Hand-over note: university Mars rover

I visited a university team that enters a Mars rover contest. They need one four-wheel rover a year, with a six-axis arm and gripper. It must reach the student drivers early enough to practise, so they will assemble and repair it themselves with hand tools.

Contest rules:
- Ready to start, arm folded, it fits a 1.2 x 1.2 m footprint.
- It weighs at most 50 kg, all aboard.
- A red button on the outside cuts the battery off.

Driving:
- At least 1 m/s on the flat.
- Climb, stop and hold on 20 degree slopes.
- Keep all four wheels on the ground with one on a 250 mm boulder.
- Survive 270 N sideways on a wheel rim in a skid against a stone.

Arm:
- Carry 5 kg at full reach.
- Pick things off the ground 300 mm ahead of the wheels, and work a panel 1.5 m up and 200 mm ahead of them.
- Grip objects up to 90 mm wide.
- Their other tools fit flange ISO 9409-1-63-4-M6.
- Some tasks are run without the arm, so it must come off in the field.
- People will steady themselves on its control gear: allow 150 N.

Supply and radio:
- Run 1.5 hours at an average of 340 W.
- Change the battery without tools.
- The antenna's top stands at least 1.6 m above the ground. Branches may catch its foot with 50 N.

It works in desert sand, heat and the odd shower.

Money matters, but this is a mid-priced machine. They will pay for good joints and want ordinary parts elsewhere.

We build it as a small prototype metalwork shop. One rover pays for no moulds or dies, and our tumbler takes no large panels, so their edges are finished by hand.

# The design

**Fifty kilograms on uneven ground**

The 50 kg limit bites first, so I budget 48 kg. At the limit itself, with 5 kg more in the gripper, the ground carries about 540 N.

A rigid chassis is lightest, but with one wheel on a 250 mm boulder another hangs in the air. I choose two rockers, one a side, joined by a differential. With a 860 mm wheelbase the boulder tilts one rocker by asin(250/860) = 17 degrees. The body takes half of that, so each pivot turns 8.5 degrees, and the rubber stops stand at 20. A bevel differential would need a gearbox across the body. A bar over the rear deck needs two links with rod ends, so I take the bar.

Steered wheels would scrub less. Four steering drives of about 0.7 kg each add 2.8 kg before any bracket, which breaks the limit, so the rover steers by skidding. That sizes the wheel drives. A turn on the spot can ask of each wheel all that its tyre grips: at a friction of 0.8, that is 0.8 x 540/4 = 108 N. On a 140 mm radius it makes 15.1 N m, and the gearmotor is rated at 16, with 32 at peak. A 20 degree slope asks only 540 x sin 20/4 x 0.14 = 6.5 N m. Power-off brakes are to hold the rover there.

Each motor lies inboard of its leg under a sealed cover. The axle has two 6003 bearings of its own, so the gearbox carries no wheel load. The legs are 32 x 2 mm tube. Welding softens 6061, so each leg ends in a turned knee with a 5 mm wall, which takes the strut's weld.

The skid against a stone loads the pivots. Its 270 N acts 372 mm below and 430 mm ahead of the pivot, and half the rover's weight acts 160 mm outboard. Together that is about 185 N m. The two 6005 bearings stand 43 mm apart and see 4.3 kN each, against a static rating of about 6.5 kN.

**A folded box as frame**

A tube frame would still need panels against sand. I fold the body from 5052 sheet, 2 and 2.5 mm thick, so that the enclosure is also the structure. One 60 mm cross tube joins the pivots.

With the arm stretched forward, the body wants to pitch by roughly 130 N m. The rocker levers are 85 mm long, so the links push the bar's post with 1.5 kN. The post therefore stands on the belly and passes through the deck, and each sheet is loaded in its own plane. An angle stiffens the deck's free edge at the battery hatch.

The arm stands on a channel between the side walls, with 6 mm backing plates under its front and rear screws.

**An arm that holds 5 kg at 1.4 m**

The links are 600 and 520 mm, and the fingertips lie 285 mm beyond the wrist. For the ground task with the tool pointing down, the wrist is 913 mm from the shoulder. For the panel it is 918. Both are well inside the 1,120 mm the links give, and the joint angles lie inside their ranges.

The payload is 49 N, gripped 1.363 m from the shoulder: 67 N m. I estimate that the arm's own weight brings this to 128. A planetary shoulder with half a degree of play would let the tips wander 12 mm, so this joint gets the one expensive reducer, a size 32 strain-wave unit of 100:1 with its own crossed-roller bearing. With its motor it gives 155 N m rated and 300 at peak.

The elbow needs about 54 N m. Its 1.35 kg gearmotor could sit at the elbow, but would then load the shoulder with 7.9 N m. Placed 100 mm from the shoulder it costs 1.3. A toothed belt between twin 40 x 40 x 2 tubes carries the torque out through 25 and 40 teeth, giving 40 x 40/25 x 0.95 = 60.8 N m. At the drive's 91 N m peak, the belt pulls 91/0.0509 = 1,790 N. The belt is an open length joined by a screwed lock, so students can change it without opening the arm.

| Joint | Needed, N m | Rated, N m |
|---|---|---|
| Base, swinging the full load on 10 degrees, the most that the computer allows | 128 x sin 10 = 22 | 50 |
| Forearm roll, wrist bent square | about 13 | 15.4 |
| Wrist pitch | about 13 | 16 |
| Tool roll | depends on the grip | 3.8 |

Base, forearm roll and tool roll use spur gears and crossed-roller rings. Wrist pitch has a self-locking worm gearmotor and a belt. In the gripper, a lead screw and two links close the fingers, and the screw holds the grip without current.

The arm's drivers and controller sit in a box on the turret's side. Its bracket has an 80 mm neck of 2.5 mm sheet. A 150 N push 219 mm above the foot would stress that neck to 150 x 219/83.3 = 394 MPa, twice its yield, so two posts stay the bracket against the turret's cheek.

**Making one**

Sheet parts are laser cut and folded. Plates, blocks and round parts are cut from 6061, with 7075 for gears and for the pivot and arm shafts; the wheel axles are steel. Pinions are hobbed in 420 stainless. Covers, rims, palm and fingers are powder-printed PA12, which needs no mould and allows ribs, bosses and seal grooves in one piece. Deck, belly and hatch don't fit the tumbler, so they carry a 0.25 mm edge break brushed by hand. Motors, bearings, belts, tyres, slip rings, drivers, computer and radio are bought; the power, arm and encoder boards are made for this rover.

**Current, cables and the stop button**

The pack holds 25.9 V x 20 Ah = 518 Wh. It feeds an 80 A fuse, a contactor and the power board. One contact of the stop button drops the contactor. The other disables the four wheel drivers and drops their brakes, so that the wheels can't feed the supply downhill.

Each wheel lead loops from the belly to its leg with slack for the rocker. Power and data reach the arm through a slip ring in its base. The arm's harness is tied up the upper arm, loops round the elbow and runs inside the forearm.

**Assembly and service**

Belly, walls, bearer and cross tube come first, then pivots and electronics, then the deck. The rockers, links and wheels follow, then the turret, and the arm from the shoulder outward. The mast and battery go on last. Thumb screws hold the hatch and the battery strap. The arm lifts off after eight M5 screws, two plugs and a rubber grommet.

**Check against the brief**

- Footprint: met, 940 mm wide and about 1,170 long with the arm folded; the gripper stands just ahead of the tyres.
- Mass: missed. My sum of the pieces is about 50 kg without cables, so it is over the limit with them. Before release at least the cables' weight must come out, first with tyres lighter than the present 1 kg each, which may wear faster, then with more pockets in the plates of arm, turret and rockers. The complete rover must then be weighed.
- Stop button: met, the red button stands outside behind the deck and opens the contactor between pack and power board.
- Speed: met, 80 rpm gives 1.17 m/s.
- Slope: climbing torque met. The brakes' hold, tipping with the arm stretched downhill, and a hard stop downhill with 5 kg drawn in, are to be tested; drivers should fold the arm first. Since a driver can forget, the computer limits the reach. With 5 kg stretched out sideways, the centre of gravity moves by 128/540 = 0.237 m and stands 410 - 237 = 173 mm inside the tyres' middle. I estimate its height at 460 mm, so the rover would tip at atan(173/460) = 21 degrees. Beyond 10 degrees of measured tilt the computer therefore keeps the load within 510 mm of the base's axis and below the shoulder, where the folded arm holds it. Unless the drivers have told it that the arm is off, the wheels turn only with the arm drawn in like this, as braking with it stretched downhill could itself tip the rover.
- Boulder: met, 8.5 of 20 degrees.
- Skid load: pivot bearings hold by calculation; the printed rims and the welds are to be tested.
- 5 kg at full reach: the joint ratings hold it; the fingers' grip and the arm's footing on the deck are to be tested. Tool roll holds 5 kg only up to 3.8/49 = 78 mm off its axis.
- Ground and panel reach: met.
- Grip: to be tested. The tips open to about 104 mm, but on a 90 mm object the fingers flare by 23 degrees each and hold it by friction alone. That takes a friction above tan 23 = 0.42 before any weight is carried, and dust may spoil it. If the object slips, the pads need a second face, angled for wide things.
- Tool flange: met. Screws, dowel and the 40 mm recess match. Cap heads and a raised socket would leave only 3 mm of the recess's 6 mm depth, and a tool with a longer spigot wouldn't seat. The screws in the recess are therefore countersunk, and the socket lies flush with its floor. The gripper's plug stands 3.5 mm out of its spigot to meet it.
- Arm removal: met.
- Assembly and repair with hand tools: not shown. Most joints are screwed, but bearings and dowels are pressed in, at the elbow even while the arm is being stacked. I must still settle which units leave our shop pressed together, and which pullers the students need. The delivery date that leaves them time to practise is still to be agreed with the team.
- 150 N on the control gear: to be tested with the posts fitted.
- Running time: 518/340 = 1.52 hours to an empty pack. There is no reserve for ageing or for the protection's cut-off, so I don't count it as met. The rover needs a larger pack, whose added weight must also come out elsewhere, and then a timed run.
- Battery change without tools: met.
- Antenna: met, top at 1.90 m. The 50 N snag gives 50 x 958/553 = 87 MPa in the 28 x 1 mm mast; its printed clamps and the back wall are to be tested.
- Sand, heat and showers: seals, filters, fans and drains are in place; to be tested.
- Cost: not costed; bought parts and shop hours must be priced before release.

The belt is the other weak spot. I count on 2,660 N for twelve teeth, a handbook value, and the lock needs a pull test well beyond 1,790 N, because it also bears the tension the belt is fitted with.

The model doesn't yet have the lighter build and the larger pack that I call for before release: it still has the 1 kg tyres, the plates without the extra pockets and the 20 Ah pack. The computer's limits on arm and wheels are software, which is still to be written and tested.

design.py (build123d, millimetres) builds the pieces and their assembly, and ends with product, the parts list, where each made piece names the folder of its shop programs. Its other words: bodies: what moves as one, the first standing still; joins: how the copies of a body hold; joints: a tree, each at 0 in the pose drawn; stops: copies that meet at the end of a range; loops: pins that close a linkage; couples: gears, screws, belts and cables; rolls: how it runs on the floor; cables: drawn only; order: each copy with the way it comes from, and how far; show: about six seconds of the product at work; along: threaded on before the wire is fixed; yearly: how many are made in a year; spec: the ratings, loads, sizes and flows of such a product; drives: what moves each axis; tools: tool points with their payload; unit: two parts of one bought reducer or screw; tolerances: datums, sizes and fits that matter, by piece. Part 1 of 6:

FILE: design.py
"""Four-wheel university Mars rover: rocker suspension, skid steering, six-axis arm with gripper. The nose points to -y."""

import math
from collections import defaultdict, namedtuple
from functools import cache

from build123d import *


def sin(degrees):
    return math.sin(math.radians(degrees))


def cos(degrees):
    return math.cos(math.radians(degrees))


def ring(d, count, start=0):
    """Evenly spaced spots on a circle."""
    return [(d / 2 * cos(start + 360 * k / count), d / 2 * sin(start + 360 * k / count)) for k in range(count)]


def grid(us, vs):
    return [(u, v) for u in us for v in vs]


def both(size):
    return (-size, size)


# ---------------------------------------------------------------- standards
PITCH = {2.5: 0.45, 3: 0.5, 4: 0.7, 5: 0.8, 6: 1, 8: 1.25, 12: 1.75}
CLEAR = {3: 3.4, 4: 4.5, 5: 5.5, 6: 6.6, 8: 9}  # ISO 273
CLINCH = {4: (5.4, 7.9, 2), 5: (6.4, 8.7, 2), 6: (8.7, 11, 4)}  # hole, body, height
BEARINGS = {"6003": (17, 35, 10, 22.8), "6005": (25, 47, 12, 32), "6804": (20, 32, 7, 23.8), "F6802": (15, 24, 5, 18.2)}  # bore, outside, width, inner ring
KEYWAY = {2: 1, 3: 1.4, 4: 1.8, 5: 2.3}  # DIN 6885: depth in the hub
RIVET_HOLE, STANDOFF_HOLE, PANEL_PLAY, BALL_BOLT, LEAD = 4.1, 4.2, 0.3, 8.1, 0.5
GLANDS = {12: (15, 22, 7), 16: (19, 26, 10)}  # by thread: across flats, height, widest cable
PLUGS, SOCKET_H, PLUG_THREAD_L = {16: (18, 30, 0.75), 12: (14.5, 26, 1), 8: (10, 18, 1)}, 6, 5  # keyed round plugs, by thread: body, length, pitch
PLAY, GRIP_FIT, SHAFT_FIT, SLIP_FIT = 0.05, 0.02, 0.01, 0.02  # a pilot under its bore; a seat under a bearing; a journal over it (k5), or under it to slide
DOWEL_POSITION = 0.03  # the zone in which a dowel hole's axis lies
EDGE_BREAK = 0.25  # on cut edges that a hand meets, where the piece is too large to tumble
CENTRE = [(0, 0)]

DRIVE_LEAD, FEED_LEAD, MAIN_CORE, FEED_CORE, ARM_LEAD, HARNESS, WRIST_LEAD, COAX, SIGNAL_LEAD, THIN_LEAD = 9, 8, 7, 3.6, 6.5, 7.5, 5.5, 5, 4, 3  # cables' diameters
STOP_LEAD, VIDEO_LEAD = 5, 3.5
TIE_W, TIE_T = 3.6, 1
LEG_TIES, ARM_TIES, MAST_TIES, LEADS_APART = (175, 245), (280, 400, 500), (560, 820, 1080), 8

# ---------------------------------------------------------------- wheels; z runs outboard from the leg's plane
TYRE_D, TYRE_W, TYRE_SHOULDER, TREAD_ROWS, TREAD_DEPTH, TREAD_GROOVE, TREAD_ZIG, TREAD_STEP = 280, 120, 28, 44, 4, 6, 6, 18
TRACK, WHEELBASE, LEG_X, HUB_FACE = 820, 860, 312, 93
RIM_OFFSET = TRACK / 2 - LEG_X - HUB_FACE
RIM_D, RIM_FLANGE, RIM_SEAT, RIM_LIP, RIM_WALL = 174, 186, 53, 4, 2.5
RIM_WEB, RIM_PAD, RIM_COLLAR, RIM_RIBS, RIB_H = 3, 7, 69, 10, (20, 14)
MOUNT_D, MOUNT_T, SPIGOT_D, SPIGOT_L, MOUNT_POCKET, MOUNT_REGISTER = 80, 24, 70, 14, 54, 60
MOTOR_FACE, MOUNT_WEB, NECK_W, NECK_L, STUB_D, STUB_L, STUB_BORE = 4, 6, 28, 48, 21.8, 44, (11, 36)
STRUT_BOLTS = (60, 80)
SPIGOT_RELIEF = (65, 7)  # for lightness, short of the cover's screws
HOUSING_SCREWS, HOUSING_FLANGE = ring(70, 6, 30), 17
MOUNT_HOLES, MOUNT_HOLE, HUB_HOLES, HUB_HOLE_D = [(u, v) for u, v in ring(70, 6, 10) + ring(70, 6, 50) if v < 10], (7, 20), ring(50, 5, 54), 10  # for lightness, away from the neck
COVER_END, COVER_TAPER, COVER_WALL, COVER_SCREW_Z, COVER_SCREWS, COVER_SEAL_Z, COVER_CABLE_Z = -134, -92, 2, -16, (30, 150, 270), -22, -70
CORD, CORD_SQUEEZE, COVER_PORT = 3, 0.65, 22  # the cover's O-ring, and the hole for its grommet
AXLE_D, AXLE_COLLAR, AXLE_BEARINGS, SEAL_Z, HOUSING_END = 17, 22.5, (36, 64), 75, 82
SLEEVE_D, SLEEVE_L, HUB_Z, HUB_END, HUB_D, HUB_FLANGE, HUB_SCREWS = 22, 11, 85, 119, 32, 64, ring(50, 5, 18)
AXLE_KEY, AXLE_KEY_Z, SOCKET_L, AXLE_BORE, WASHER_T, CLAMP_RING_T, HUB_NOSE = (5, 32), 101.5, 18, (11, 66), 3, 2, 28

# ---------------------------------------------------------------- rockers and differential
PIVOT_Z, ROCK, LEG_DROP, LEG_SLOPE, STRUT_LEAN = 425, 20, 53, 4, 30
LEG_D, LEG_WALL, STRUT_D, STRUT_WALL, LEG_START, LEG_OVERHANG = 32, 2, 28, 3, 30, 33
_out, _down = WHEELBASE / 2, PIVOT_Z - LEG_DROP - TYRE_D / 2
KNEE = (_out * cos(STRUT_LEAN) - _down * sin(STRUT_LEAN)) / cos(STRUT_LEAN + LEG_SLOPE)  # along the leg
STRUT_L = (_down * cos(LEG_SLOPE) - _out * sin(LEG_SLOPE)) / cos(STRUT_LEAN + LEG_SLOPE)
LEG_END = round(KNEE + LEG_OVERHANG)
KNEE_D, KNEE_L = 34, 54
KNEE_BORE, KNEE_SPIGOT, KNEE_START = 24, 8, LEG_END - KNEE_L
BLOCK_W, BLOCK_D, BLOCK_L, BLOCK_BORE, BLOCK_SLIT, BLOCK_WAIST, LEG_BOLTS = 36, 40, 90, LEG_D + 0.1, 2, (35.5, 55, 95), (45, 105)
ROCKER_T, ROCKER_EDGE, ROCKER_CORNER, LEVER, LEVER_R = 4, 30, (124, -42), 85, 13
PIVOT_D, PIVOT_PILOT, PIVOT_BORE, PIVOT_SCREWS, PIVOT_FLANGE_T = 54, 20, 15, ring(40, 4, 45), 11
PIVOT_NOSE, PIVOT_TAIL, PIVOT_SPIGOT, PIVOT_FLANGE, PIVOT_FLANGE_H, PIVOT_THREAD = 12, -43, 57, 86, 5, 12  # from the side wall's face
PIVOT_HOUSING_SCREWS, PIVOT_WAIST, SPACER_HOLES, SPACER_HOLE_D = ring(74, 4, 45), (50, -30, -8), ring(42, 4), 9
CROSS_TUBE_D, CROSS_TUBE_WALL, CROSS_TUBE_SOCKET = 60, 1.6, 42
BUFFER_D, BUFFER_L, BUFFER_BACK, STOP_POST_D, STOP_POST_L, STOP_FOOT = 25, 18, 42, 16, 32, 38
STOP_BACKING_SCREWS, STOP_BACKING_EDGE, STOP_BACKING_DROP = grid(both(12), [24]), 6, 9  # from the post's axis
_touch = (ROCKER_CORNER[0] - BUFFER_BACK * cos(ROCKER_EDGE) + BUFFER_D / 2 * sin(ROCKER_EDGE), ROCKER_CORNER[1] + BUFFER_BACK * sin(ROCKER_EDGE) + BUFFER_D / 2 * cos(ROCKER_EDGE))
BUFFER_Y, BUFFER_Z = _touch[0] * cos(ROCK) - _touch[1] * sin(ROCK), PIVOT_Z + _touch[0] * sin(ROCK) + _touch[1] * cos(ROCK)
STOP_POSTS = grid(both(BUFFER_Y), [BUFFER_Z])
BAR_Y, BAR_Z, BAR_W, BAR_H, BAR_WALL, BAR_TIP, BAR_END_R, BAR_SWING = 306, PIVOT_Z + LEVER, 60, 20, 2, 40, 12, 5.5  # a box section
BAR_WINDOWS, BAR_WINDOW_D = [(side * x, 0) for side in both(1) for x in range(100, 251, 50)], 36
BALL_W, BALL_SPACER, LINK_INSET, LINK_D, LINK_BORE = 12, 12, 30, 12, 6
POST_D, POST_BODY, POST_THREAD, COLLAR_D, COLLAR_T, POST_SCREWS = 16, 20, 21, 56, 4, ring(44, 4, 45)
BUSH_D, BUSH_L, BUSH_FLANGE, BUSH_FLANGE_T, BAR_END_PLAY = 20, 4, 26, 2, 0.4

# ---------------------------------------------------------------- chassis
DECK_Z, BELLY_Z, HALF_W, NOSE_Y, TAIL_Y, NOSE_Z, KEEL_Y = 488, 380, 265, -170, 402, 452, -40
SKIN, WALL, FLANGE, TAIL_LIP = 2, 2.5, 25, 24
FLOOR_Z, CEILING_Z, BACK_Y = BELLY_Z + SKIN, DECK_Z - SKIN, TAIL_Y - SKIN
SLOPE = math.degrees(math.atan2(NOSE_Z - BELLY_Z, KEEL_Y - NOSE_Y - SKIN))
SEAM_X = HALF_W - 16
SLOPE_RIVETS, FLOOR_RIVETS, BACK_RIVETS = (30, 110), (-10, 110, 240, 370), (405, 450)  # up the slope from the keel; y; z
DECK_SCREWS, BEARER_SCREWS = grid(both(SEAM_X), (120, 240, 360)), grid(both(SEAM_X), (-120, -48, 25))
NOSE_SCREWS, TAIL_SCREWS = grid((-245, -40, 40, 245), [470]), grid((-235, -40, 40, 235), [475])
BEARER_Y, BEARER_DEPTH, BEARER_HALF, BEARER_PORT_AT, BEARER_PORT = (-134, 39), 42, 258, (126, 462), 22
BEARER_HOLES, BEARER_HOLE_D = grid([side * x for side in both(1) for x in (30, 60, 90, 162, 192, 222)], [462]), 20
BEARER_WINDOW, DOUBLER_HOLES, DOUBLER_HOLE_D = (90, 236), ring(96, 8), 30
HATCH_HALF, HATCH_Y, HATCH_LAP, HATCH_T, FOAM_T = 205, (62, 256), 17, 1, 3
FOAM_GAP = CLINCH[4][2]  # the hatch is screwed down onto its clinch nuts, which squeezes the gasket by a third
HATCH_SCREWS, THUMB_SCREW = grid((-190, -70, 70, 190), (HATCH_Y[0] - 9, HATCH_Y[1] + 9)) + grid(both(HATCH_HALF + 9), [sum(HATCH_Y) / 2]), (4, 8, 16, 3.5)  # thread, length, head
STIFFENER_Y, STIFFENER_LEG, STIFFENER_HALF, STIFFENER_RIVETS = HATCH_Y[1] + 13, 16, 225, grid((-215, -130, -45, 45, 130, 215), [HATCH_Y[1] + 23])
STOP_AT, STOP_HOLE, STOP_NUT = (-210, 425), 22.3, (26, 4)  # 22 mm panel hole, IEC 60947-5
STOP_BOX, STOP_BOX_WALL, STOP_BOX_TOP, STOP_BOX_SCREWS, STOP_GLAND = (38, 72), 2, 4, grid(both(24), [-33]), (STOP_AT[0], 430)
DRAINS, DRAIN_HOLE, LUG_R, LUG_T = grid([0], (-20, 340)), 10, 5, 4
BATTERY, BATTERY_Y, STRAP_W, STRAP_LIP, TRAY_LIP, SPACER_D = (230, 130, 76), 143, 32, 12, 22, 12
BATTERY_POSTS, BATTERY_POST_L = grid([0], both((BATTERY[1] + SPACER_D) / 2 + 0.5)), BATTERY[2] + FOAM_GAP
BATTERY_PLUG, BATTERY_SOCKET, BATTERY_POLES = (36, 16, 30), (88, 61, 12), both(8)  # the socket's x, height and depth
DRIVER, DRIVER_SCREWS = (40, 70, 22), grid([0], both(28))
DRIVERS_AT = grid((-205, -155, 155, 205), [175])
BELLY_GLANDS = [(x, 75) for x, _ in DRIVERS_AT]
BACK_GLANDS = [(158, 442), (158, 408), (134, 425)]
UNITS = {  # size, place on the floor, screws
    "Computer": ((110, 85, 42), (-150, 330), grid(both(45), both(32))),
    "Radio": ((100, 60, 26), (165, 315), grid(both(40), [0])),
    "Navigation unit": ((50, 30, 14), (0, 378), grid(both(17), [0])),
    "Contactor": ((56, 40, 48), (-110, 258), grid(both(20), [0])),
    "Main fuse": ((70, 26, 24), (118, 262), grid(both(25), [0])),
}
BOARD_T, STANDOFF_L, PILLAR_L, SOCKET_PEGS = 1.6, 8, 10, grid(both(8.02), [-3.18])  # the pegs of a Mega-Fit 2 x 2 header
POWER_BOARD, POWER_AT, POWER_SCREWS = (140, 70), (0, 257), grid((-65, 0, 65), both(30))
POWER_INLETS, POWER_OUTLETS, LOGIC_OUTLET, AUX_OUTLETS = grid([0], (-19, 17)), grid((-53, -36, 19, 36, 53), [5]), (-19, 5), grid((52, 24, -52, 38), [29])  # terminals and sockets on the board
FAN, FAN_T, FAN_SCREWS, FANS_AT = 60, 15, grid(both(25), both(25)), grid(both(85), [424])
COWL, COWL_DEPTH, COWL_WALL, COWL_SCREWS = 66, 21, 1.5, [(38, 24), (-38, -24)]
FILTER_D, FILTER_T, FILTER_SEAT, FILTER_OPENING = 58, 6, 4.5, 50
MAST_X, MAST_D, MAST_WALL, MAST_Z, SADDLE, SADDLE_SCREWS, SADDLES_Z = 208, 28, 1, (388, 1420), (58, 20, 19.5), grid(both(21), [0]), (398, 452)
SADDLE_GAP, BACKING_T, BACKING_Z, BACKING_SCREWS = 1, 5, (386, 466), grid([MAST_X], (416, 434))
MAST_Y = BACK_Y + SADDLE[2] + SADDLE_GAP / 2
ANTENNA_D, ANTENNA_L, ANTENNA_BOLT, POD_Z, POD_OFFSET, POD_H = 32, 480, 20, 1160, 30, 44

# ---------------------------------------------------------------- gearmotors: face on z = 0, shaft along +z
Motor = namedtuple("Motor", "barrels pilot screws thread shaft length drive key socket plug")  # drive: a key's width, 0 for a flat, None for a lead screw
WHEEL_MOTOR = Motor(((52, 66), (52, 46), (36, 20)), (32, 3), ring(42, 4, 45), 5, 12, 25, 4, 18, COVER_CABLE_Z - MOTOR_FACE, 16)
BASE_MOTOR = Motor(((44, 56), (43, 24), (36, 24)), (25, 2), ring(35, 4, 45), 4, 12, 24, 4, 18, -68, 16)
SHOULDER_MOTOR = Motor(((42, 40), (42, 56), (38, 30)), (25, 2), ring(35, 4, 45), 4, 10, 26, 3, 14, -80, 16)
ELBOW_MOTOR = Motor(((56, 78), (56, 36), (42, 26)), (32, 3), ring(45, 4, 45), 5, 14, 38, 5, 22, -126, 16)
ROLL_MOTOR = Motor(((38, 50), (36, 62), (32, 22), (28, 20)), (22, 2), ring(30, 4, 45), 3, 10, 21, 3, 16, -144, 12)
TOOL_MOTOR = Motor(((25, 24), (25, 29), (22, 16), (16, 12)), (10, 2), ring(17, 2), 3, 6, 19, 0, 12, -75, 8)
GRIP_MOTOR = Motor(((25, 32), (25, 29), (16, 12)), (12, 2), ring(19, 2, 90), 3, 8, 49.2, None, None, -66, None)
WORM_BOX, WORM_SCREWS, WORM_SHAFT, WORM_MOTOR_D, WORM_MOTOR_END = (-27, 33, 40, 32), grid(both(13), (-22, 27)), (12, 32, 4, 20), 30, 90
WORM_REAR, WORM_FRONT = WORM_SCREWS[0::2], WORM_SCREWS[1::2]  # all four lie outside the pulley's flange and the belt
SHAFT_WASHER, END_THREAD, MOTOR_WALL = (16, 2.5), 11, 3  # on a tapped shaft end; between a sunk motor and its pinion

# ---------------------------------------------------------------- arm base and turret
Gear = namedtuple("Gear", "module teeth width")
BASE_GEAR, BASE_PINION = Gear(2, 90, 10), Gear(2, 18, 12)
ROLL_GEAR, ROLL_PINION = Gear(1.5, 66, 10), Gear(1.5, 22, 10)
TOOL_GEAR, TOOL_PINION = Gear(1, 80, 10), Gear(1, 20, 8)
BACKLASH = 0.05  # of the module, on each wheel
Slew = namedtuple("Slew", "bore split outside width shoulders inner outer thread")  # crossed-roller rings; shoulders: how far each ring may be backed
BIG_SLEW = Slew(55, 85, 120, 15, (76, 94), ring(65, 8, 22.5), ring(105, 8), 5)  # RU85
SMALL_SLEW = Slew(20, 42, 70, 12, (36, 47), ring(28, 6), ring(57, 6), 3)  # RU42
SLEW_REGISTER, RING_SEAT, RING_GAP, TABLE_SPACER_T = 1, 2, 1, 4  # how deep the outer rings are let in; the air beside a ring
Stop = namedtuple("Stop", "r d length")  # two dowels on one circle, half a turn apart as drawn
BASE_STOP, ROLL_STOP = Stop(65.5, 8, 22), Stop(39.5, 5, 14)
BASE_TURN, ROLL_TURN = (round(180 - 2 * math.degrees(math.asin(stop.d / 2 / stop.r)), 1) for stop in (BASE_STOP, ROLL_STOP))
ARM_Y, BASE_D, BASE_FLANGE_T, BASE_BOSS, BASE_H, BASE_BORE, BASE_PILOT, BASE_SCREWS, ARM_PORT = -52, 160, 6, 120, 15, 88, 94, ring(140, 8, 22.5), 30
BASE_HOLES, BASE_HOLE_D = ring(105, 8, 15) + ring(105, 8, 30), 9
BASE_BACKING_T, BASE_BACKING_Y, BASE_BACKING_SCREWS, BASE_BACKING_EDGE = 6, (53, 76), grid(both(52), [68]), 6  # from the base's axis
BASE_BACKED, BASE_NUTS = BASE_SCREWS[1:3], [(x, y) for x, y in BASE_SCREWS if abs(x) > abs(y)]  # a backing takes the two screws beside each flange of the bearer, clinch nuts the others
BASE_GEAR_Z = DECK_Z + BASE_H
BASE_SLEW_Z = BASE_GEAR_Z + BASE_GEAR.width - SLEW_REGISTER
TABLE_Z, TABLE_T, TABLE_X, TABLE_Y, TABLE_PORT = BASE_SLEW_Z + BIG_SLEW.width + TABLE_SPACER_T, 8, (-150, 118), (-122, 62), 50
TABLE_TOP = TABLE_Z + TABLE_T
TABLE_WINDOWS = ([(-92, -40), (-48, -40), (-48, 44), (-92, 44)], [(-140, -14), (-120, -14), (-120, 52), (-140, 52)], [(-140, -76), (-120, -76), (-120, -40), (-140, -40)],
                 [(-22, -112), (106, -112), (106, -68), (-4, -62), (-22, -84)])  # solid toward the drive cheek, which brings in the shoulder's torque
CUP_D, CUP_FLANGE, CUP_WALL, CUP_DROP, CUP_SPIGOT, CUP_SCREWS = 50, 68, 4, 12, 5, ring(59, 4, 45)  # sinks the base motor to its pinion
BASE_SLIP, BASE_SLIP_FLANGE, BASE_SLIP_ROTOR, BASE_SLIP_SCREWS = (38, 43), (64, 3), (20, 55), ring(52, 3, 90)  # across, and height over the deck


def mesh_at(gear, pinion, angle):
    apart = gear.module * (gear.teeth + pinion.teeth) / 2
    return apart * cos(angle), apart * sin(angle)


BASE_MOTOR_ANGLE, ROLL_MOTOR_ANGLE, TOOL_MOTOR_ANGLE = 232, 30, 90
BASE_MOTOR_AT, ROLL_MOTOR_AT, TOOL_MOTOR_AT = mesh_at(BASE_GEAR, BASE_PINION, BASE_MOTOR_ANGLE), mesh_at(ROLL_GEAR, ROLL_PINION, ROLL_MOTOR_ANGLE), mesh_at(TOOL_GEAR, TOOL_PINION, TOOL_MOTOR_ANGLE)
GUARD_WALL, GUARD_LUG, SKIRT_Z, SKIRT_SCREWS = 1.5, 2.5, DECK_Z + 8, [(80, 0), (-58, 53), (-26, -71)]
RED_D, RED_H, RED_SCREWS = 64, 89, grid(both(39), [0])
SHOULDER_Z, CHEEK_X, CHEEK_T, CHEEK_FOOT, CHEEK_SCREWS, CHEEK_WINDOW = 690, 100, 12, 60, (-46, 0, 46), (-104, 50, 50)
CHEEK_DOWELS, CHEEK_DOWEL, IDLE_WINDOW = both(23), (6, 16), (-18, 24, -69, -32)
CHEEK_H = SHOULDER_Z - TABLE_TOP
WEB_Y, WEB_Z, WEB_LEG, WEB_SCREWS = 56, (-147, -72), 26, grid([40], (-124, -86))  # from the shoulder axis
REDUCER_D, REDUCER_FLANGE, REDUCER_OUT, REDUCER_BACK, REDUCER_L = 113, 138, 80, 90, (36, 48, 54)  # size 32 strain-wave unit
REDUCER_SCREWS, OUTPUT_SCREWS, OUTPUT_PILOT, ADAPTER_L, ADAPTER_WALL, ADAPTER_FLANGE_T = ring(125, 8, 22.5), ring(56, 8, 22.5), 16, 18, 5, 6
ADAPTER_HOLES, ADAPTER_HOLE_D = ring(120, 8), 12  # for lightness
WAVE_HUB, SHAFT_COLLAR = (39, 56), 13  # the wave generator's faces, from the output face
BOX, BOX_X, BOX_Y, BOX_Z, BOX_WALL, BRACKET_NECK, BRACKET_FOOT = (160, 150, 90), -180, -58, 690, 2.5, 80, 60
BOX_SCREWS, BOX_DRIVERS, BRACKET_SCREWS = grid(both(73), both(68)), grid((-44, 0, 44), [33]), grid((-142, -128), (BOX_Y - 28, BOX_Y + 28))
BOX_POSTS, BOX_POST_L = grid([-30], (-66, -38)), -BOX_X - WALL - CHEEK_X - CHEEK_T  # from the shoulder axis
BOX_PLUGS, BOX_BUTTON, PLUG_Z = ((4, 62), (48, 34)), (-4, 36), 575
VENTS, VENT, VENT_T, LOUVRES, LOUVRE = both(50), (18, 84), 2, range(-35, 36, 10), (12, 3)
BOX_RIM, BOX_COLLAR = 4, 8
BOX_GLANDS, BOX_SOCKET, CAMERA_SOCKET = [(-40, 30), (0, 34), (0, 66), (40, 46), (40, 70)], (-40, 62), (-18, 48)
REPEATER, REPEATER_AT, REPEATER_SCREWS = (10, 40, 20), (70.5, -36), grid([0], both(14))
ARM_BOARD, ARM_BOARD_AT, ARM_BOARD_SCREWS = (128, 60), (0, -36), grid(both(60), both(26))
ARM_INLET, ARM_OUTLETS, ARM_HARNESS, ARM_ENCODERS, ARM_ENABLE = (9, -18), grid((-44, 0, 44), [22]), (-28, -22), grid([-52], (-4, 8)), (54, 6)  # sockets on the board
CAP_D, CAP_H, CAP_SCREWS, ENCODER_BOARD, ENCODER_SCREWS, ENCODER_GAP = 50, 14, ring(42.5, 3, 90), (28, 20), grid(both(11), [0]), 3

# ---------------------------------------------------------------- upper arm and forearm; z runs along each link
SHOULDER_LEAN, ELBOW_FOLD, WRIST_BEND = 25, 132, 12
UPPER_L, FORE_L, TUBE, TUBE_WALL, TUBE_X, UPPER_START, ARM_PLATE_T, ARM_BOLTS = 600, 520, 40, 2, 50, 135, 6, (160, 220)
TONGUE = TUBE - 2 * TUBE_WALL - 0.2
TUBE_IN, TUBE_OUT = TUBE_X - TUBE / 2, TUBE_X + TUBE / 2
OUTPUT_X = TUBE_OUT + ARM_PLATE_T
TIE_D, TIE_L, CRUSH_D, TRUNNION_D, TRUNNION_T, TRUNNION_SCREWS = 18, 2 * (TUBE_IN - ARM_PLATE_T), 16, 72, 10, OUTPUT_SCREWS[::2]
TRUNNION_HOLES, TRUNNION_HOLE_D, PULLEY_PLATE_HOLES, PULLEY_PLATE_HOLE_D = OUTPUT_SCREWS[1::2], 12, grid([0], (138, 190)), 20  # for lightness
ELBOW_MOTOR_S = 100
NIP_SCREWS, NIP_CHEEK = grid(both(25.5), [ELBOW_MOTOR_S]), 4
LOCK_S, LOCK_JAW, LOCK_T, LOCK_GAP, LOCK_LUG, LOCK_RAIL, LOCK_PLATE_T = 440, (48, 98), 12, 12, (10, 12), 2.5, 2.5
LOCK_TEETH, LOCK_GROOVE, LOCK_SCREWS = 12, (5.3, 3.6, 2.5), grid(both(20), (17, 49, 81))  # an end; a groove's width, depth and radius, for H8M teeth
Pulley = namedtuple("Pulley", "pitch teeth width")
ELBOW_PULLEY, ELBOW_DRIVE, WRIST_PULLEY, WRIST_DRIVE = Pulley(8, 40, 32), Pulley(8, 25, 32), Pulley(5, 48, 22), Pulley(5, 24, 22)
BELT_T, BELT_W, PITCH_LINE = {8: 2.6, 5: 1.7}, {8: 30, 5: 20}, {8: 0.7, 5: 0.6}
Groove = namedtuple("Groove", "depth radius flare tip")
GROOVES = {25: Groove(3.53, 2.68, 11.3, 0.87), 40: Groove(3.61, 2.63, 7, 1.02)}  # ISO 13050 H8M, by the number of teeth
PULLEY_HUB, DRIVE_HUB, PULLEY_FLANGE_T, FLANGE_SCREWS = 64, (28, -18, 20), 1.2, ring(38, 3, 30)
PULLEY_RIM, PULLEY_WEB, DRIVE_HOLES, DRIVE_HOLE_D, DRIVE_RUNOUT = 86, 5, ring(40, 3, 90), 10, (5.2, 12)
FITTING_R, FITTING_TONGUE, FITTING_SCREWS, FITTING_BORE, HOOD_SCREW = 25, 52, (37, 65), 20, (-17, 9)
FORK_T, FORK_R, FORK_SCREWS, FORE_TUBE, PLUG_L, PLUG_BORE, PLUG_SCREWS, PLUG_END_SCREWS = 5, 35, ring(50, 4, 45), (140, 266), 45, 18, (16, 34), grid(both(12.5), both(12.5))
FORE_SCREWS = [FORE_TUBE[0] + s for s in PLUG_SCREWS] + [FORE_TUBE[1] - s for s in PLUG_SCREWS]
TONGUE_SLOT, PLUG_LAND = 28, 5  # the tongues' bores are drawn out across their screws
HOOD_R, HOOD_WALL, HOOD_HALF = 55, 2, 19
ROLL_PLATE_T, ROLL_COVER, ROLL_COVER_SCREWS = 10, (46, 46, 165), grid(both(17.5), both(17.5))
ROLL_FACE_S = FORE_TUBE[1] + ROLL_PLATE_T
ROLL_GEAR_S, ROLL_BELL, ROLL_WEB, ROLL_PILOT_L = ROLL_FACE_S + RING_GAP, 86, (93, 6), 4
YOKE_S, YOKE_BASE_T, YOKE_X, YOKE_W, YOKE_T, YOKE_SCREWS, YOKE_PILOT, ROLL_BORE = ROLL_GEAR_S + ROLL_GEAR.width + ROLL_WEB[1], 12, 36, 52, 5, both(9.5), 20, 16
YOKE_DOWELS, YOKE_DOWEL = both(20), (4, 12)
SHROUD_S, SHROUD_CROWN, SHROUD_SCREWS = (304, 436), 7, (21.5, (309, 430))
SHROUD_LUG = 12  # buries the screw's point, away from the leads
WORM_S, BELT_SLOT, WRIST_BELT_X, GUARD_SCREWS, GUARD_H = 341, (-1.5, 7), 56, (398, 462), 31  # the motor slides back to tighten the belt, and forward to free it
JACK_S, JACK_BAR, JACK_SCREWS, JACK_EDGE, JACK_L = 385, (10, 8), grid(both(9), [0]), 4.5, 16
Coupler = namedtuple("Coupler", "d s at screw")  # a lead's plug and socket in the yoke, and its clip's screw
HARNESS_COUPLER, VIDEO_COUPLER = Coupler(14, (352, 404), (-28, 12.5), (0, GUARD_SCREWS[0])), Coupler(9, (352, 392), (-30.5, -19.5), (JACK_SCREWS[0][0], JACK_S))
CLIP_W, CLIP_T = 12, 1

# ---------------------------------------------------------------- wrist and gripper; z runs along the tool from the wrist axis
WRIST_BLOCK, WRIST_BORE, WRIST_PILOT, WRIST_SCREWS, WRIST_FLANGE_T = (25, 22, -20, 27), 23, 12, ring(26, 4, 45), 4  # half x, half y, back, front
TOOL_PLATE_T, TOOL_PLATE_SCREWS, SLIP_SCREWS, WRIST_STUB, WRIST_KEY = 8, grid(both(10), both(15)), ring(34, 2), 14, (5, 20)
TOOL_FACE_S = WRIST_BLOCK[3] + TOOL_PLATE_T
TOOL_GEAR_S, TOOL_BELL, TOOL_WEB, TOOL_PILOT_L, TOOL_BORE, SLIP_ROTOR_D = TOOL_FACE_S + RING_GAP, 71.6, (77, 10), 8, 12, 8
TOOL_SCREWS, TOOL_RECESS, TOOL_DOWEL_AT, TOOL_DOWEL = ring(63, 4, 45), (40, 6), (31.5, 0), (6, 12)  # tool flange ISO 9409-1-63-4-M6
WRIST_COVER_SCREWS, WRIST_COVER = grid(both(22), [51]), (33, 25, 67, 80)  # half x, from y, to y, length
WRIST_COVER_BOSS = 15
CAMERA_FOOT, CAMERA_TILT, CAMERA_OUT, CAMERA_ARM_W, CAMERA_SCREWS = (-44, -62), 23, 23, 24, grid([-52], both(6))  # the wrist camera looks past the palm at the grip point
GRIP_S, PALM_S, GRIP_D, PALM_D, PALM_T, PALM_SCREWS, GRIP_FLANGE = TOOL_GEAR_S + TOOL_GEAR.width + TOOL_WEB[1], 148, 52, 64, 6, ring(57, 4), (76, 5)
GRIP_FLOOR, GRIP_SPIGOT, FLARE_T, DRIVER_NOTCH, WIDE_WASHER = 4, 2.5, 10, 9, (3.2, 9, 0.8)
PALM_GAP, PALM_CHEEK, FINGER_W, KNUCKLE, KNUCKLE_D, CRANK, CRANK_ANGLE, GRIP_LINK, GRIP_LINK_T = 20.6, 6, 20, (37, 208), 8, 22, 9, 26, 4
CRANK_PIN = (KNUCKLE[0] - CRANK * cos(CRANK_ANGLE), KNUCKLE[1] - CRANK * sin(CRANK_ANGLE))
NUT_S, NUT_T, NUT_HALF, NUT_SLOT = CRANK_PIN[1] - GRIP_LINK, 12, 21, (4.4, 7.5)
HANDLE_D, PAD_T, PAD_S, TIP_S = 26, 3, 229, 285
NOTCH_S, NOTCH_W, NOTCH_DEPTH = 266, 28, 9  # a vee across each pad, for round handles
CRANK_FILLET, FORK_FLOOR, FORK_TILT = 6, 6.2, 26  # between crank and finger; the fork's floor lies along the link of the open finger
NUT_TRAVEL = (-3.7, round(PALM_S - 2 + GRIP_MOTOR.length - NUT_S - NUT_T / 2, 2))
MALLET_L, MALLET_HEAD, MALLET_SWING, MALLET_TWIST, GRIP_POINT = 260, (54, 104), 47, 160, 243


# ================================================================ modelling helpers
WAYS = {"+X": (1, 0, 0), "-X": (-1, 0, 0), "+Y": (0, 1, 0), "-Y": (0, -1, 0), "+Z": (0, 0, 1), "-Z": (0, 0, -1)}
FLOOR = (Align.CENTER, Align.CENTER, Align.MIN)
ACROSS = Plane.YZ  # a sketch of (y, z), extruded along +x


def frame(origin, z, x=None):
    return Location(Plane(origin, x_dir=x, z_dir=z))


def on(spots, level, out="+Z"):
    """Places on a face at that level, their z pointing out of it; a spot holds the other two coordinates."""
    axis, places = "XYZ".index(out[1]), []
    for spot in spots:
        origin = list(spot)
        origin.insert(axis, level)
        places.append(frame(origin, WAYS[out], (0, 1, 0) if axis == 0 else (1, 0, 0)))
    return places


def broken(corners):
    """A polygon's points; a corner's third figure is its chamfer."""
    points = []
    for before, corner, after in zip([corners[-1], *corners], corners, [*corners[1:], corners[0]]):
        here = Vector(*corner[:2])
        for other in (before, after) if len(corner) > 2 else (corner,):
            step = Vector(*other[:2]) - here
            points.append(tuple(here + step.normalized() * corner[2] if len(corner) > 2 else here)[:2])
    return points


def rounded(*corners):
    """A face; a corner's third figure is its radius."""
    runs = []
    for before, corner, after in zip([corners[-1], *corners], corners, [*corners[1:], corners[0]]):
        here = Vector(*corner[:2])
        a, b = ((Vector(*other[:2]) - here).normalized() for other in (before, after))
        if len(corner) > 2 and corner[2]:
            half, r = a.get_angle(b) / 2, corner[2]
            back = r * cos(half) / sin(half)
            runs.append((here + a * back, here + (a + b).normalized() * (r / sin(half) - r), here + b * back))
        else:
            runs.append((here,))
    return closed(runs)


def closed(runs):
    """A face from points and three-point arcs, joined by lines."""
    edges = []
    for run, following in zip(runs, [*runs[1:], runs[0]]):
        if len(run) == 3:
            edges.append(Edge.make_three_point_arc(*run))
        if (run[-1] - following[0]).length > 1e-6:
            edges.append(Edge.make_line(run[-1], following[0]))
    face = Face(Wire(edges))
    return face if face.normal_at().Z > 0 else -face


def around(*wheels):
    """The face inside a band that runs anticlockwise round circles (x, y, r); it passes behind one of negative radius."""
    normals = []
    for a, b in zip(wheels, [*wheels[1:], wheels[0]]):
        normals.append(math.degrees(math.atan2(b[1] - a[1], b[0] - a[0]) - math.acos((a[2] - b[2]) / math.dist(a[:2], b[:2]))))
    runs = []
    for (x, y, r), come, go in zip(wheels, [normals[-1], *normals], normals):
        sweep = (go - come) % 360 if r > 0 else -((come - go) % 360)
        runs.append(tuple(Vector(x + r * cos(come + sweep * t), y + r * sin(come + sweep * t)) for t in ((0, 0.5, 1) if r else (0,))))
    return closed(runs)


def strip(line, thickness):
    """The section of a bent sheet that lies left of a line, with an inside radius of one thickness."""
    points, near, far = [Vector(*p) for p in line], [], []
    ways = [(b - a).normalized() for a, b in zip(points, points[1:])]
    for point, come, go in zip(points, [ways[0], *ways], [*ways, ways[-1]]):
        left, turn = Vector(-come.Y - go.Y, come.X + go.X).normalized(), come.cross(go).Z
        radii = (0, 0) if abs(turn) < 1e-9 else (2 * thickness, thickness) if turn > 0 else (thickness, 2 * thickness)
        near.append((*tuple(point)[:2], radii[0]))
        far.append((*tuple(point + left * (thickness / left.dot(Vector(-go.Y, go.X))))[:2], radii[1]))
    return rounded(*near, *far[::-1])


def slab(face, start, end, plane=Plane.XY, mode=Mode.ADD):
    """Extrudes a face between two levels of a plane."""
    extrude(plane.offset(start) * face, amount=end - start, dir=plane.z_dir, mode=mode)


def panel(u0, u1, v0, v1, r=0):
    return rounded((u0, v0, r), (u1, v0, r), (u1, v1, r), (u0, v1, r))


def disc(d, at=(0, 0)):
    return Face(Wire.make_circle(d / 2, Plane((*at, 0))))


def spun(*corners):
    """The solid of a (radius, z) outline about the z axis."""
    return Solid.revolve(Face(Wire.make_polygon([(r, 0, z) for r, z in broken(corners)])), 360, Axis.Z)


def turned(*corners, mode=Mode.ADD):
    revolve(Face(Wire.make_polygon([(r, 0, z) for r, z in broken(corners)])), Axis.Z, mode=mode)


def curved(face, mode=Mode.ADD):
    revolve(Plane.XZ * face, Axis.Z, mode=mode)


def sink(places, *outline):
    """Cuts a round feature, given from its mouth inward, at each place."""
    with Locations(*places):
        add(spun((0, 0), *outline, (0, outline[-1][1])) if outline[-1][0] else spun((0, 0), *outline), mode=Mode.SUBTRACT)


def drill(places, d, depth, lead=0):
    sink(places, *([(d / 2 + lead, 0), (d / 2, -lead)] if lead else [(d / 2, 0)]), (d / 2, -depth))


def blind(places, d, depth):
    sink(places, (d / 2, 0), (d / 2, -depth), (0, -depth - 0.3 * d))


def tap(places, d, depth):
    """A blind thread, drilled three pitches deeper."""
    core, drilled = round(d - PITCH[d], 1), depth + math.ceil(3 * PITCH[d])
    sink(places, (d / 2, 0), (d / 2, -depth), (core / 2, -depth), (core / 2, -drilled), (0, -drilled - 0.3 * core))


def countersink(places, d, depth):
    """For ISO 10642 heads."""
    head = 1.12 * d
    sink(places, (head, 0), (CLEAR[d] / 2, CLEAR[d] / 2 - head), (CLEAR[d] / 2, -depth))


def dowel_hole(places, d, depth):
    """Reamed, and drilled one deeper."""
    core = round(d - 0.2, 1)
    sink(places, (d / 2, 0), (d / 2, -depth), (core / 2, -depth), (core / 2, -depth - 1), (0, -depth - 1 - 0.3 * core))


def counterbore(places, d, depth, wide, deep):
    sink(places, (wide / 2, 0), (wide / 2, -deep), (d / 2, -deep), (d / 2, -depth))


def boss(places, d, height):
    with Locations(*places):
        Cylinder(d / 2, height, align=FLOOR)


def keyway(bore, width, start, end):
    slab(panel(0, bore / 2 + KEYWAY[width], -width / 2, width / 2), start, end, mode=Mode.SUBTRACT)


def key_at(shaft, width, length, z, mode=Mode.ADD):
    """A round-ended parallel key on the +x side of a shaft, or its seat."""
    floor = key_floor(shaft, width)
    slab(around((0, z - (length - width) / 2, width / 2), (0, z + (length - width) / 2, width / 2)), floor, floor + width, ACROSS, mode)


def flange(a, b, thickness, width):
    """Folds a flange up from the edge a to b of a sheet that lies left of that edge; a and b are where the bend begins."""
    a, b = Vector(*a), Vector(*b)
    along = (b - a).normalized()
    section = strip([(-thickness, 0), (2 * thickness, 0), (2 * thickness, width)], thickness)
    extrude(Plane(a, x_dir=(along.Y, -along.X, 0), z_dir=-along) * section, amount=(b - a).length, dir=along)


def toothed(gear):
    """The face of an involute spur gear, 20 degrees, with a gap on +x."""
    m, z = gear.module, gear.teeth
    pitch, base = m * z / 2, m * z / 2 * cos(20)
    involute = lambda r: math.degrees(math.tan(math.acos(base / r)) - math.acos(base / r))
    half = lambda r: 90 / z + math.degrees(BACKLASH * m / 2 / pitch) - involute(pitch) + involute(r)
    low = max(base + 0.01, pitch - 0.85 * m)
    flank = (low, (low + pitch + m) / 2 - 0.15 * m, pitch + m)
    polar = lambda r, a: Vector(r * cos(a), r * sin(a))
    runs = []
    for gap in (360 * k / z for k in range(z)):
        runs.append(tuple(polar(r, gap - half(r)) for r in flank[::-1]))
        runs.append((polar(low, gap - half(low)), polar(pitch - 1.25 * m, gap), polar(low, gap + half(low))))
        runs.append(tuple(polar(r, gap + half(r)) for r in flank))
    return closed(runs)


def seat_of(size):
    return BEARINGS[size][1] - GRIP_FIT


def journal_r(size):
    return (BEARINGS[size][0] + SHAFT_FIT) / 2


def key_floor(shaft, width):
    return shaft / 2 - (width - KEYWAY[width] + 0.2)


def gear_r(gear):
    return gear.module * (gear.teeth / 2 + 1)


def tip_r(pulley):
    return pulley.pitch * pulley.teeth / (2 * math.pi) - PITCH_LINE[pulley.pitch]


def hexagon(across):
    return rounded(*ring(across / cos(30), 6))


def shifted(spots, by):
    return [(u + by[0], v + by[1]) for u, v in spots]


def repeated(spots, places):
    return [spot for place in places for spot in shifted(spots, place)]


# ================================================================ standard and bought parts
HEADS = {3: (5.5, 2.5, 1.65, 5.7), 4: (7, 3, 2.2, 7.6), 5: (8.5, 4, 2.75, 9.5), 6: (10, 5, 3.3, 10.5), 8: (13, 6, 4.4, 14)}  # cap head, its key, button height and head
NUTS = {4: (7, 3.2, 5), 5: (8, 4.7, 6.2), 6: (10, 5.2, 7), 8: (13, 6.8, 9.2)}  # across flats, hexagon, overall


def shank(d, length):
    return (0, -length), (d / 2, -length, min(0.12 * d, 0.6))


@cache
def make_cap_screw(d, length):
    with BuildPart() as screw:
        turned(*shank(d, length), (d / 2, 0), (HEADS[d][0] / 2, 0), (HEADS[d][0] / 2, d, 0.08 * d), (0, d))
        slab(hexagon(HEADS[d][1]), 0.45 * d, d, mode=Mode.SUBTRACT)
    return screw.part


@cache
def make_button_screw(d, length):
    high, wide = HEADS[d][2:]
    with BuildPart() as screw:
        turned(*shank(d, length), (d / 2, 0), (0, 0))
        curved(closed([(Vector(0, 0),), (Vector(wide / 2, 0),), (Vector(wide / 2, 0.15 * high), Vector(0.38 * wide, 0.65 * high), Vector(0.2 * wide, high)), (Vector(0, high),)]))
        slab(hexagon(0.62 * d), 0.4 * high, high, mode=Mode.SUBTRACT)
    return screw.part


@cache
def make_countersunk_screw(d, length):
    with BuildPart() as screw:
        turned(*shank(d, length), (d / 2, -0.62 * d), (1.12 * d, 0), (0, 0))
        slab(hexagon(0.62 * d), -0.44 * d, 0, mode=Mode.SUBTRACT)
    return screw.part


@cache
def make_set_screw(d, length):
    with BuildPart() as screw:
        turned(*shank(d, length), (d / 2, 0), (0, 0))
        slab(hexagon(d / 2), -0.39 * length, 0, mode=Mode.SUBTRACT)
    return screw.part


@cache
def make_tapping_screw(d, length):
    with BuildPart() as screw:
        turned((0, -length), (0.1 * d, -length), (d / 2, 0.8 * d - length), (d / 2, 0), (0.95 * d, 0), (0.95 * d, 0.83 * d, 0.3 * d), (0, 0.83 * d))
    return screw.part


@cache
def make_lock_nut(d):
    across, high, overall = NUTS[d]
    with BuildPart() as nut:
        slab(hexagon(across), 0, high)
        turned((0, high), (0.47 * across, high), (0.4 * across, overall), (0, overall))
        drill(on(CENTRE, overall), d, overall)
    return nut.part


@cache
def make_thin_nut(d, across, high):
    with BuildPart() as nut:
        slab(hexagon(across), 0, high)
        drill(on(CENTRE, high), d, high)
    return nut.part


@cache
def make_clinch_nut(d):
    hole, body, high = CLINCH[d]
    with BuildPart() as nut:
        turned((d / 2, -0.9), (hole / 2, -0.9), (hole / 2, 0), (body / 2, 0), (body / 2, high), (d / 2, high))
    return nut.part


@cache
def make_ring(bore, outside, length, edge=0.3):
    """A plain ring on z = 0: spacers, sleeves, washers, standoffs."""
    with BuildPart() as part:
        corners = [(bore / 2, 0), (outside / 2, 0), (outside / 2, length), (bore / 2, length)]
        turned(*[(*corner, edge) if edge else corner for corner in corners])
    return part.part


@cache
def make_pin(d, length):
    with BuildPart() as pin:
        turned((0, 0), (d / 2, 0, 0.1 * d), (d / 2, length, 0.1 * d), (0, length))
    return pin.part


def make_thumb_screw():
    """DIN 653, without its knurl."""
    d, length, head, high = THUMB_SCREW
    with BuildPart() as screw:
        turned(*shank(d, length), (d / 2, 0), (head / 2, 0, LEAD), (head / 2, high, LEAD), (0, high))
    return screw.part


def make_insert():
    with BuildPart() as insert:
        turned((1.5, -4), (2, -4), (2, 0), (1.5, 0))
    return insert.part


@cache
def make_magnet():
    with BuildPart() as magnet:
        turned((0, 0), (3, 0, 0.2), (3, 3, 0.2), (0, 3))
    return magnet.part


@cache
def make_rivet(grip):
    with BuildPart() as rivet:
        curved(closed([(Vector(0, -grip - 2.4), Vector(2.1, -grip - 1.75), Vector(3.5, -grip)), (Vector(2, -grip),), (Vector(2, 0),), (Vector(3.5, 0), Vector(2.1, 1.75), Vector(0, 2.4))]))
    return rivet.part


@cache
def make_bearing_outer(size):
    bore, outside, width, inner = BEARINGS[size]
    with BuildPart() as race:
        turned((inner / 2 + 0.25, 0), (outside / 2, 0, 0.2), (outside / 2, width, 0.2), (inner / 2 + 0.25, width))
        if size.startswith("F"):
            turned((outside / 2 - 1, 0), (outside / 2 + 1, 0), (outside / 2 + 1, 1), (outside / 2 - 1, 1))
    return race.part


@cache
def make_bearing_inner(size):
    bore, _, width, inner = BEARINGS[size]
    return make_ring(bore, inner, width)


@cache
def make_slew_outer(big):
    s = BIG_SLEW if big else SMALL_SLEW
    with BuildPart() as race:
        turned((s.split / 2 + 0.03, 0), (s.outside / 2, 0, LEAD), (s.outside / 2, s.width, LEAD), (s.split / 2 + 0.03, s.width))
        turned((s.split / 2, s.width / 2 - 3), (s.split / 2 + 3.05, s.width / 2), (s.split / 2, s.width / 2 + 3), mode=Mode.SUBTRACT)
        counterbore(on(s.outer, s.width), CLEAR[s.thread], s.width, 1.5 * s.thread + 2, s.thread + 0.4)
    return race.part


@cache
def make_slew_inner(big):
    """With its row of crossed rollers drawn as a ridge."""
    s = BIG_SLEW if big else SMALL_SLEW
    top, r = s.width, s.split / 2 - 0.03
    with BuildPart() as race:
        turned((s.bore / 2, 0, LEAD), (r, 0, LEAD), (r, s.width / 2 - 2.95), (r + 3, s.width / 2), (r, s.width / 2 + 2.95), (r, top, LEAD), (s.bore / 2, top, LEAD))
        drill(on(s.inner, top), s.thread, s.width)
    return race.part


@cache
def make_key(width, length):
    """DIN 6885 A, lying on x = 0 along z."""
    with BuildPart() as key:
        slab(around((0, (width - length) / 2, width / 2), (0, (length - width) / 2, width / 2)), 0, width, ACROSS)
    return key.part


@cache
def make_shaft_seal():
    with BuildPart() as seal:
        turned((11, 0.5), (12.5, 0.5), (12.5, 5), (16, 5), (16, 0), (17.5, 0, 0.4), (17.5, 7), (11, 7))
    return seal.part


@cache
def make_o_ring():
    with BuildPart() as seal:
        Torus((SPIGOT_D + CORD) / 2, CORD / 2)
    return seal.part


def make_grommet():
    """As stretched on the wheel motor's plug."""
    r, hole = PLUGS[WHEEL_MOTOR.plug][0] / 2, COVER_PORT / 2
    with BuildPart() as grommet:
        turned((r, -6), (hole, -6), (hole + 0.7, -4.6), (hole + 0.7, -4), (hole, -4), (hole, 0), (hole + 2, 0), (hole + 2, 1.5, 0.7), (r, 1.5))
    return grommet.part


def open_grommet(hole, wall):
    r = hole / 2
    with BuildPart() as grommet:
        turned((r - 2, -wall - 2), (r, -wall - 2), (r + 0.7, -wall - 0.6), (r + 0.7, -wall), (r, -wall), (r, 0), (r + 1.5, 0), (r + 1.5, 1.5, 0.7), (r - 2, 1.5))
    return grommet.part


def make_port_grommet():
    return open_grommet(BEARER_PORT, WALL)


def make_drain_valve():
    """A duckbill, sprung into the floor from below; its lips are drawn shut."""
    r, long = DRAIN_HOLE / 2, 12
    with BuildPart() as valve:
        turned((r - 2, -SKIN - 1), (r, -SKIN - 1), (r + 0.7, -SKIN), (r, -SKIN), (r, 0), (r + 2, 0), (r + 2, 1.5, 0.7), (r - 1, 1.5), (r - 1, long), (0, long), (0, 5), (r - 2, 5))
        for side in both(1):
            slab(rounded((side * r, 3), (side * r, long), (side * 0.6, long)), -r, r, ACROSS, Mode.SUBTRACT)
    return valve.part

def make_table_grommet():
    """Turns the slip ring's rotor by a thin web, so that the rotor finds its own centre."""
    r, rim = BASE_SLIP_ROTOR[0] / 2 - 0.15, TABLE_PORT / 2 + 0.15
    with BuildPart() as grommet:
        turned((r, -4), (r + 3, -4), (r + 3, 0), (rim - 3, 0), (rim - 3, -4), (rim, -4, LEAD), (rim, 0), (rim + 2, 0), (rim + 2, 1.5, 0.7), (r, 1.5))
    return grommet.part


def make_roll_grommet():
    return open_grommet(ROLL_BORE, ROLL_WEB[1] + 7 + RING_GAP)


def cable_tie(head, *circles):
    """Round a tube and its cables; the head stands on +y."""
    with BuildPart() as tie:
        slab(around(*[(x, y, r + TIE_T) for x, y, r in circles]), -TIE_W / 2, TIE_W / 2)
        slab(panel(-2.5, 2.5, head, head + 5, 1), -3, 3)
        slab(around(*circles), -3, 3, mode=Mode.SUBTRACT)
    return tie.part


def make_leg_tie():
    return cable_tie(LEG_D / 2 - 1, (0, 0, LEG_D / 2), ((LEG_D + DRIVE_LEAD) / 2, 0, DRIVE_LEAD / 2 + 0.2))


def make_harness_tie():
    corner = TUBE / 2 - 1
    return cable_tie(corner, (corner, corner, 1), (-corner, corner, 1), (-corner, -corner, 1), (0, -(TUBE + HARNESS) / 2, HARNESS / 2 + 0.2), (corner, -corner, 1))


def make_mast_tie():
    r, off = SIGNAL_LEAD / 2 + 0.2, (MAST_D + SIGNAL_LEAD) / 2
    return cable_tie(MAST_D / 2 - 1, (0, 0, MAST_D / 2), (-off * sin(30), -off * cos(30), r), (off * sin(30), -off * cos(30), r))


@cache
def make_gland(thread):
    across, high, bore = GLANDS[thread]
    r, dome = thread / 2, across / 2 + 0.85
    with BuildPart() as gland:
        turned((0, -8), (r, -8), (r, 5.5), (dome, 5.5), (dome, high - 5), (r, high), (0, high))
        slab(hexagon(across), 0, 3.5)
        drill(on(CENTRE, high), bore, high + 8)
    return gland.part


@cache
def make_motor_plug(thread):
    """Its ring nut screws onto a socket that ends at z = 0; the lead leaves along +z."""
    d, length, _ = PLUGS[thread]
    with BuildPart() as plug:
        turned((thread / 2, -PLUG_THREAD_L, 0.3), (d / 2, -PLUG_THREAD_L, 0.3), (d / 2, 0.6 * length), (0.33 * d, length), (0, length), (0, 0), (thread / 2, 0))
    return plug.part


@cache
def make_tube_plug():
    bore = KNEE_BORE / 2
    with BuildPart() as plug:
        ribs = [corner for z in (-3, -7, -11) for corner in ((bore - 0.5, z), (bore + 0.3, z), (bore - 0.5, z - 2))]
        turned((0, 3), (KNEE_D / 2, 3, 1.5), (KNEE_D / 2, 0), (bore - 0.5, 0), *ribs, (bore - 2.5, -13), (bore - 2.5, 0), (0, 0))
    return plug.part


@cache
def make_buffer():
    return make_ring(STOP_POST_D + PLAY, BUFFER_D, BUFFER_L, LEAD)


@cache
def make_slotted_nut():
    """KM 5, DIN 981."""
    with BuildPart() as nut:
        turned((12.5, 0), (15.9, 0), (19, 1.8), (19, 7), (12.5, 7))
        with PolarLocations(19, 4):
            Box(4, 5, 20, mode=Mode.SUBTRACT)
    return nut.part


@cache
def make_rod_end():
    """ISO 12240-4 series K, M8 male: the ball's bore lies along z, the shank along +x."""
    with BuildPart() as eye:
        turned((0, -4.5), (12, -4.5, 1), (12, 4.5, 1), (0, 4.5))
        slab(disc(8), 10, 42, ACROSS)
        Sphere(7.98, mode=Mode.SUBTRACT)
    return eye.part


@cache
def make_rod_end_ball():
    with BuildPart() as ball:
        Sphere(7.95)
        Box(20, 20, BALL_W, mode=Mode.INTERSECT)
        Hole(4)
    return ball.part


@cache
def make_tyre():
    """Semi-pneumatic, with a zigzag tread."""
    r, w, bead = TYRE_D / 2, TYRE_W / 2, RIM_D / 2

    def section(inset):
        half = [(r - inset, w - inset, TYRE_SHOULDER - inset), (bead + 14, w - inset), (bead + 6, RIM_SEAT - inset), (bead, RIM_SEAT - inset)]
        return rounded(*half, *[(u, -v, *rest) for u, v, *rest in half[::-1]])

    zigzag = [(TREAD_ZIG * (-1) ** k, TREAD_STEP * k) for k in range(-3, 4)]
    with BuildPart() as groove:
        slab(rounded(*[(y + TREAD_GROOVE / 2, z) for y, z in zigzag], *[(y - TREAD_GROOVE / 2, z) for y, z in zigzag[::-1]]), r - 26, r + 2, ACROSS)
        slab(section(TREAD_DEPTH + 0.5), -20, 20, Plane.XZ, Mode.SUBTRACT)
    with BuildPart() as tyre:
        curved(section(0))
        curved(section(TREAD_DEPTH + 3.5), mode=Mode.SUBTRACT)
        with PolarLocations(0, TREAD_ROWS):
            add(groove.part, mode=Mode.SUBTRACT)
    return tyre.part


def socket_r(m):
    """How far the socket ends from the motor's axis, on +y."""
    z = 0
    for d, length in m.barrels:
        z -= length
        if z < m.socket:
            return d / 2 + (SOCKET_H if m.plug else 4)


def make_gearmotor(m):
    corners, z = [(0, m.pilot[1]), (m.pilot[0] / 2 - PLAY / 2, m.pilot[1], 0.3), (m.pilot[0] / 2 - PLAY / 2, 0)], 0
    for d, length in m.barrels:
        corners += [(d / 2, z, 0.3), (d / 2, z - length + 0.6, 0.3), (d / 2 - 1.2, z - length + 0.6), (d / 2 - 1.2, z - length)]
        z -= length
    with BuildPart() as case:
        turned(*corners, (0, z))
        if m.plug:
            boss(on([(0, m.socket)], 0, "+Y"), m.plug, socket_r(m))
        else:
            slab(panel(-5, 5, 0, socket_r(m), 1), m.socket - 4.5, m.socket + 4.5)
        drill(on(CENTRE, m.pilot[1]), m.shaft + 0.06, m.pilot[1] + 6)
        drill(on(CENTRE, -6), m.shaft + 2.06, 10.06)
        drill(on(m.screws, 0), m.thread, 2.5 * m.thread)
    return case.part


def make_gearmotor_shaft(m):
    r = m.shaft / 2 - (0 if m.drive is None else 0.01)
    with BuildPart() as shaft:
        turned((0, -16.03), (r + 1, -16.03), (r + 1, -6.03), (r, -6.03), (r, m.length, LEAD), (0, m.length))
        if m.drive:
            key_at(m.shaft, m.drive, m.key, m.length - 1 - m.key / 2)
        elif m.drive == 0:
            slab(panel(0.4 * m.shaft, m.shaft, -r, r), m.length - m.key, m.length, mode=Mode.SUBTRACT)
    return shaft.part


def make_shoulder_motor_shaft():
    """The wave generator is drawn against its collar by a screw in its end."""
    m = SHOULDER_MOTOR
    with BuildPart() as shaft:
        add(make_gearmotor_shaft(m))
        slab(disc(SHAFT_COLLAR), m.pilot[1] + 1, REDUCER_L[1] + ADAPTER_L - WAVE_HUB[1])
        tap(on(CENTRE, m.length), 4, END_THREAD)
    return shaft.part


def make_lead_screw():
    with BuildPart() as shaft:
        add(make_gearmotor_shaft(GRIP_MOTOR))
        tap(on(CENTRE, GRIP_MOTOR.length), 4, END_THREAD)
    return shaft.part


def make_worm_gearmotor():
    back, front, wide, thick = WORM_BOX
    with BuildPart() as case:
        slab(panel(-wide / 2, wide / 2, back, front, 4), -thick, 0)
        boss(on([(0, -thick / 2)], front, "+Y"), WORM_MOTOR_D, WORM_MOTOR_END - front)
        drill(on(CENTRE, 0), WORM_SHAFT[0] + 0.06, 6)
        drill(on(CENTRE, -6), WORM_SHAFT[0] + 4.06, 16.06)
        drill(on(WORM_SCREWS, 0), 4, 10)
    return case.part


def make_worm_gearmotor_shaft():
    r, length = WORM_SHAFT[0] / 2, WORM_SHAFT[1]
    with BuildPart() as shaft:
        turned((0, -22.03), (r + 2, -22.03), (r + 2, -6.03), (r, -6.03), (r, length, LEAD), (0, length))
        key_at(WORM_SHAFT[0], *WORM_SHAFT[2:], WRIST_BELT_X - YOKE_X)
    return shaft.part


def make_reducer_housing():
    """Outer ring of the crossed-roller bearing, seal and circular spline; the output face is z = 0."""
    front, back, end = REDUCER_L
    r = REDUCER_OUT / 2
    with BuildPart() as housing:
        turned((r + 0.03, 2), (REDUCER_D / 2 - PLAY / 2, 2, 1), (REDUCER_D / 2 - PLAY / 2, front), (REDUCER_FLANGE / 2, front, LEAD), (REDUCER_FLANGE / 2, back, LEAD), (REDUCER_BACK / 2 - PLAY / 2, back),
               (REDUCER_BACK / 2 - PLAY / 2, end, LEAD), (r + 0.1, end), (r + 0.1, front), (r + 4, front), (r + 4, 21), (r + 0.03, 21), (r + 0.03, 16), (r + 5.05, 11), (r + 0.03, 6))
        drill(on(REDUCER_SCREWS, back), CLEAR[6], back - front)
    return housing.part


def make_flexspline():
    """With the bearing's inner ring, which is the output flange."""
    r = REDUCER_OUT / 2 - 0.03
    with BuildPart() as cup:
        turned((0, -4), (OUTPUT_PILOT / 2 - PLAY / 2, -4, LEAD), (OUTPUT_PILOT / 2 - PLAY / 2, 0), (r, 0, LEAD), (r, 6.05), (r + 5, 11), (r, 15.95), (r, 52), (r - 1.2, 52), (r - 1.2, 22), (0, 22))
        drill(on(OUTPUT_SCREWS, 0, "-Z"), 8, 17)
    return cup.part


def make_wave_generator():
    r, bore, (near, far) = REDUCER_OUT / 2 - 1.28, (SHOULDER_MOTOR.shaft + SLIP_FIT) / 2, WAVE_HUB
    with BuildPart() as wave:
        turned((bore, near), (r, near, LEAD), (r, near + 12, LEAD), (r - 9, near + 12), (r - 9, near + 8), (12, near + 8), (12, far), (bore, far, 0.3))
        keyway(SHOULDER_MOTOR.shaft, SHOULDER_MOTOR.drive, near, far)
    return wave.part


def grooved(pulley):
    """Teeth and flanges of a bought pulley, centred on z = 0."""
    r, half = tip_r(pulley), pulley.width / 2
    slab(disc(2 * r), -half, half)
    with PolarLocations(r - 0.12 * pulley.pitch, pulley.teeth):
        Cylinder(0.3 * pulley.pitch, pulley.width, mode=Mode.SUBTRACT)
    for z in (-half - 1, half):
        slab(disc(2 * r + 0.8 * pulley.pitch), z, z + 1)
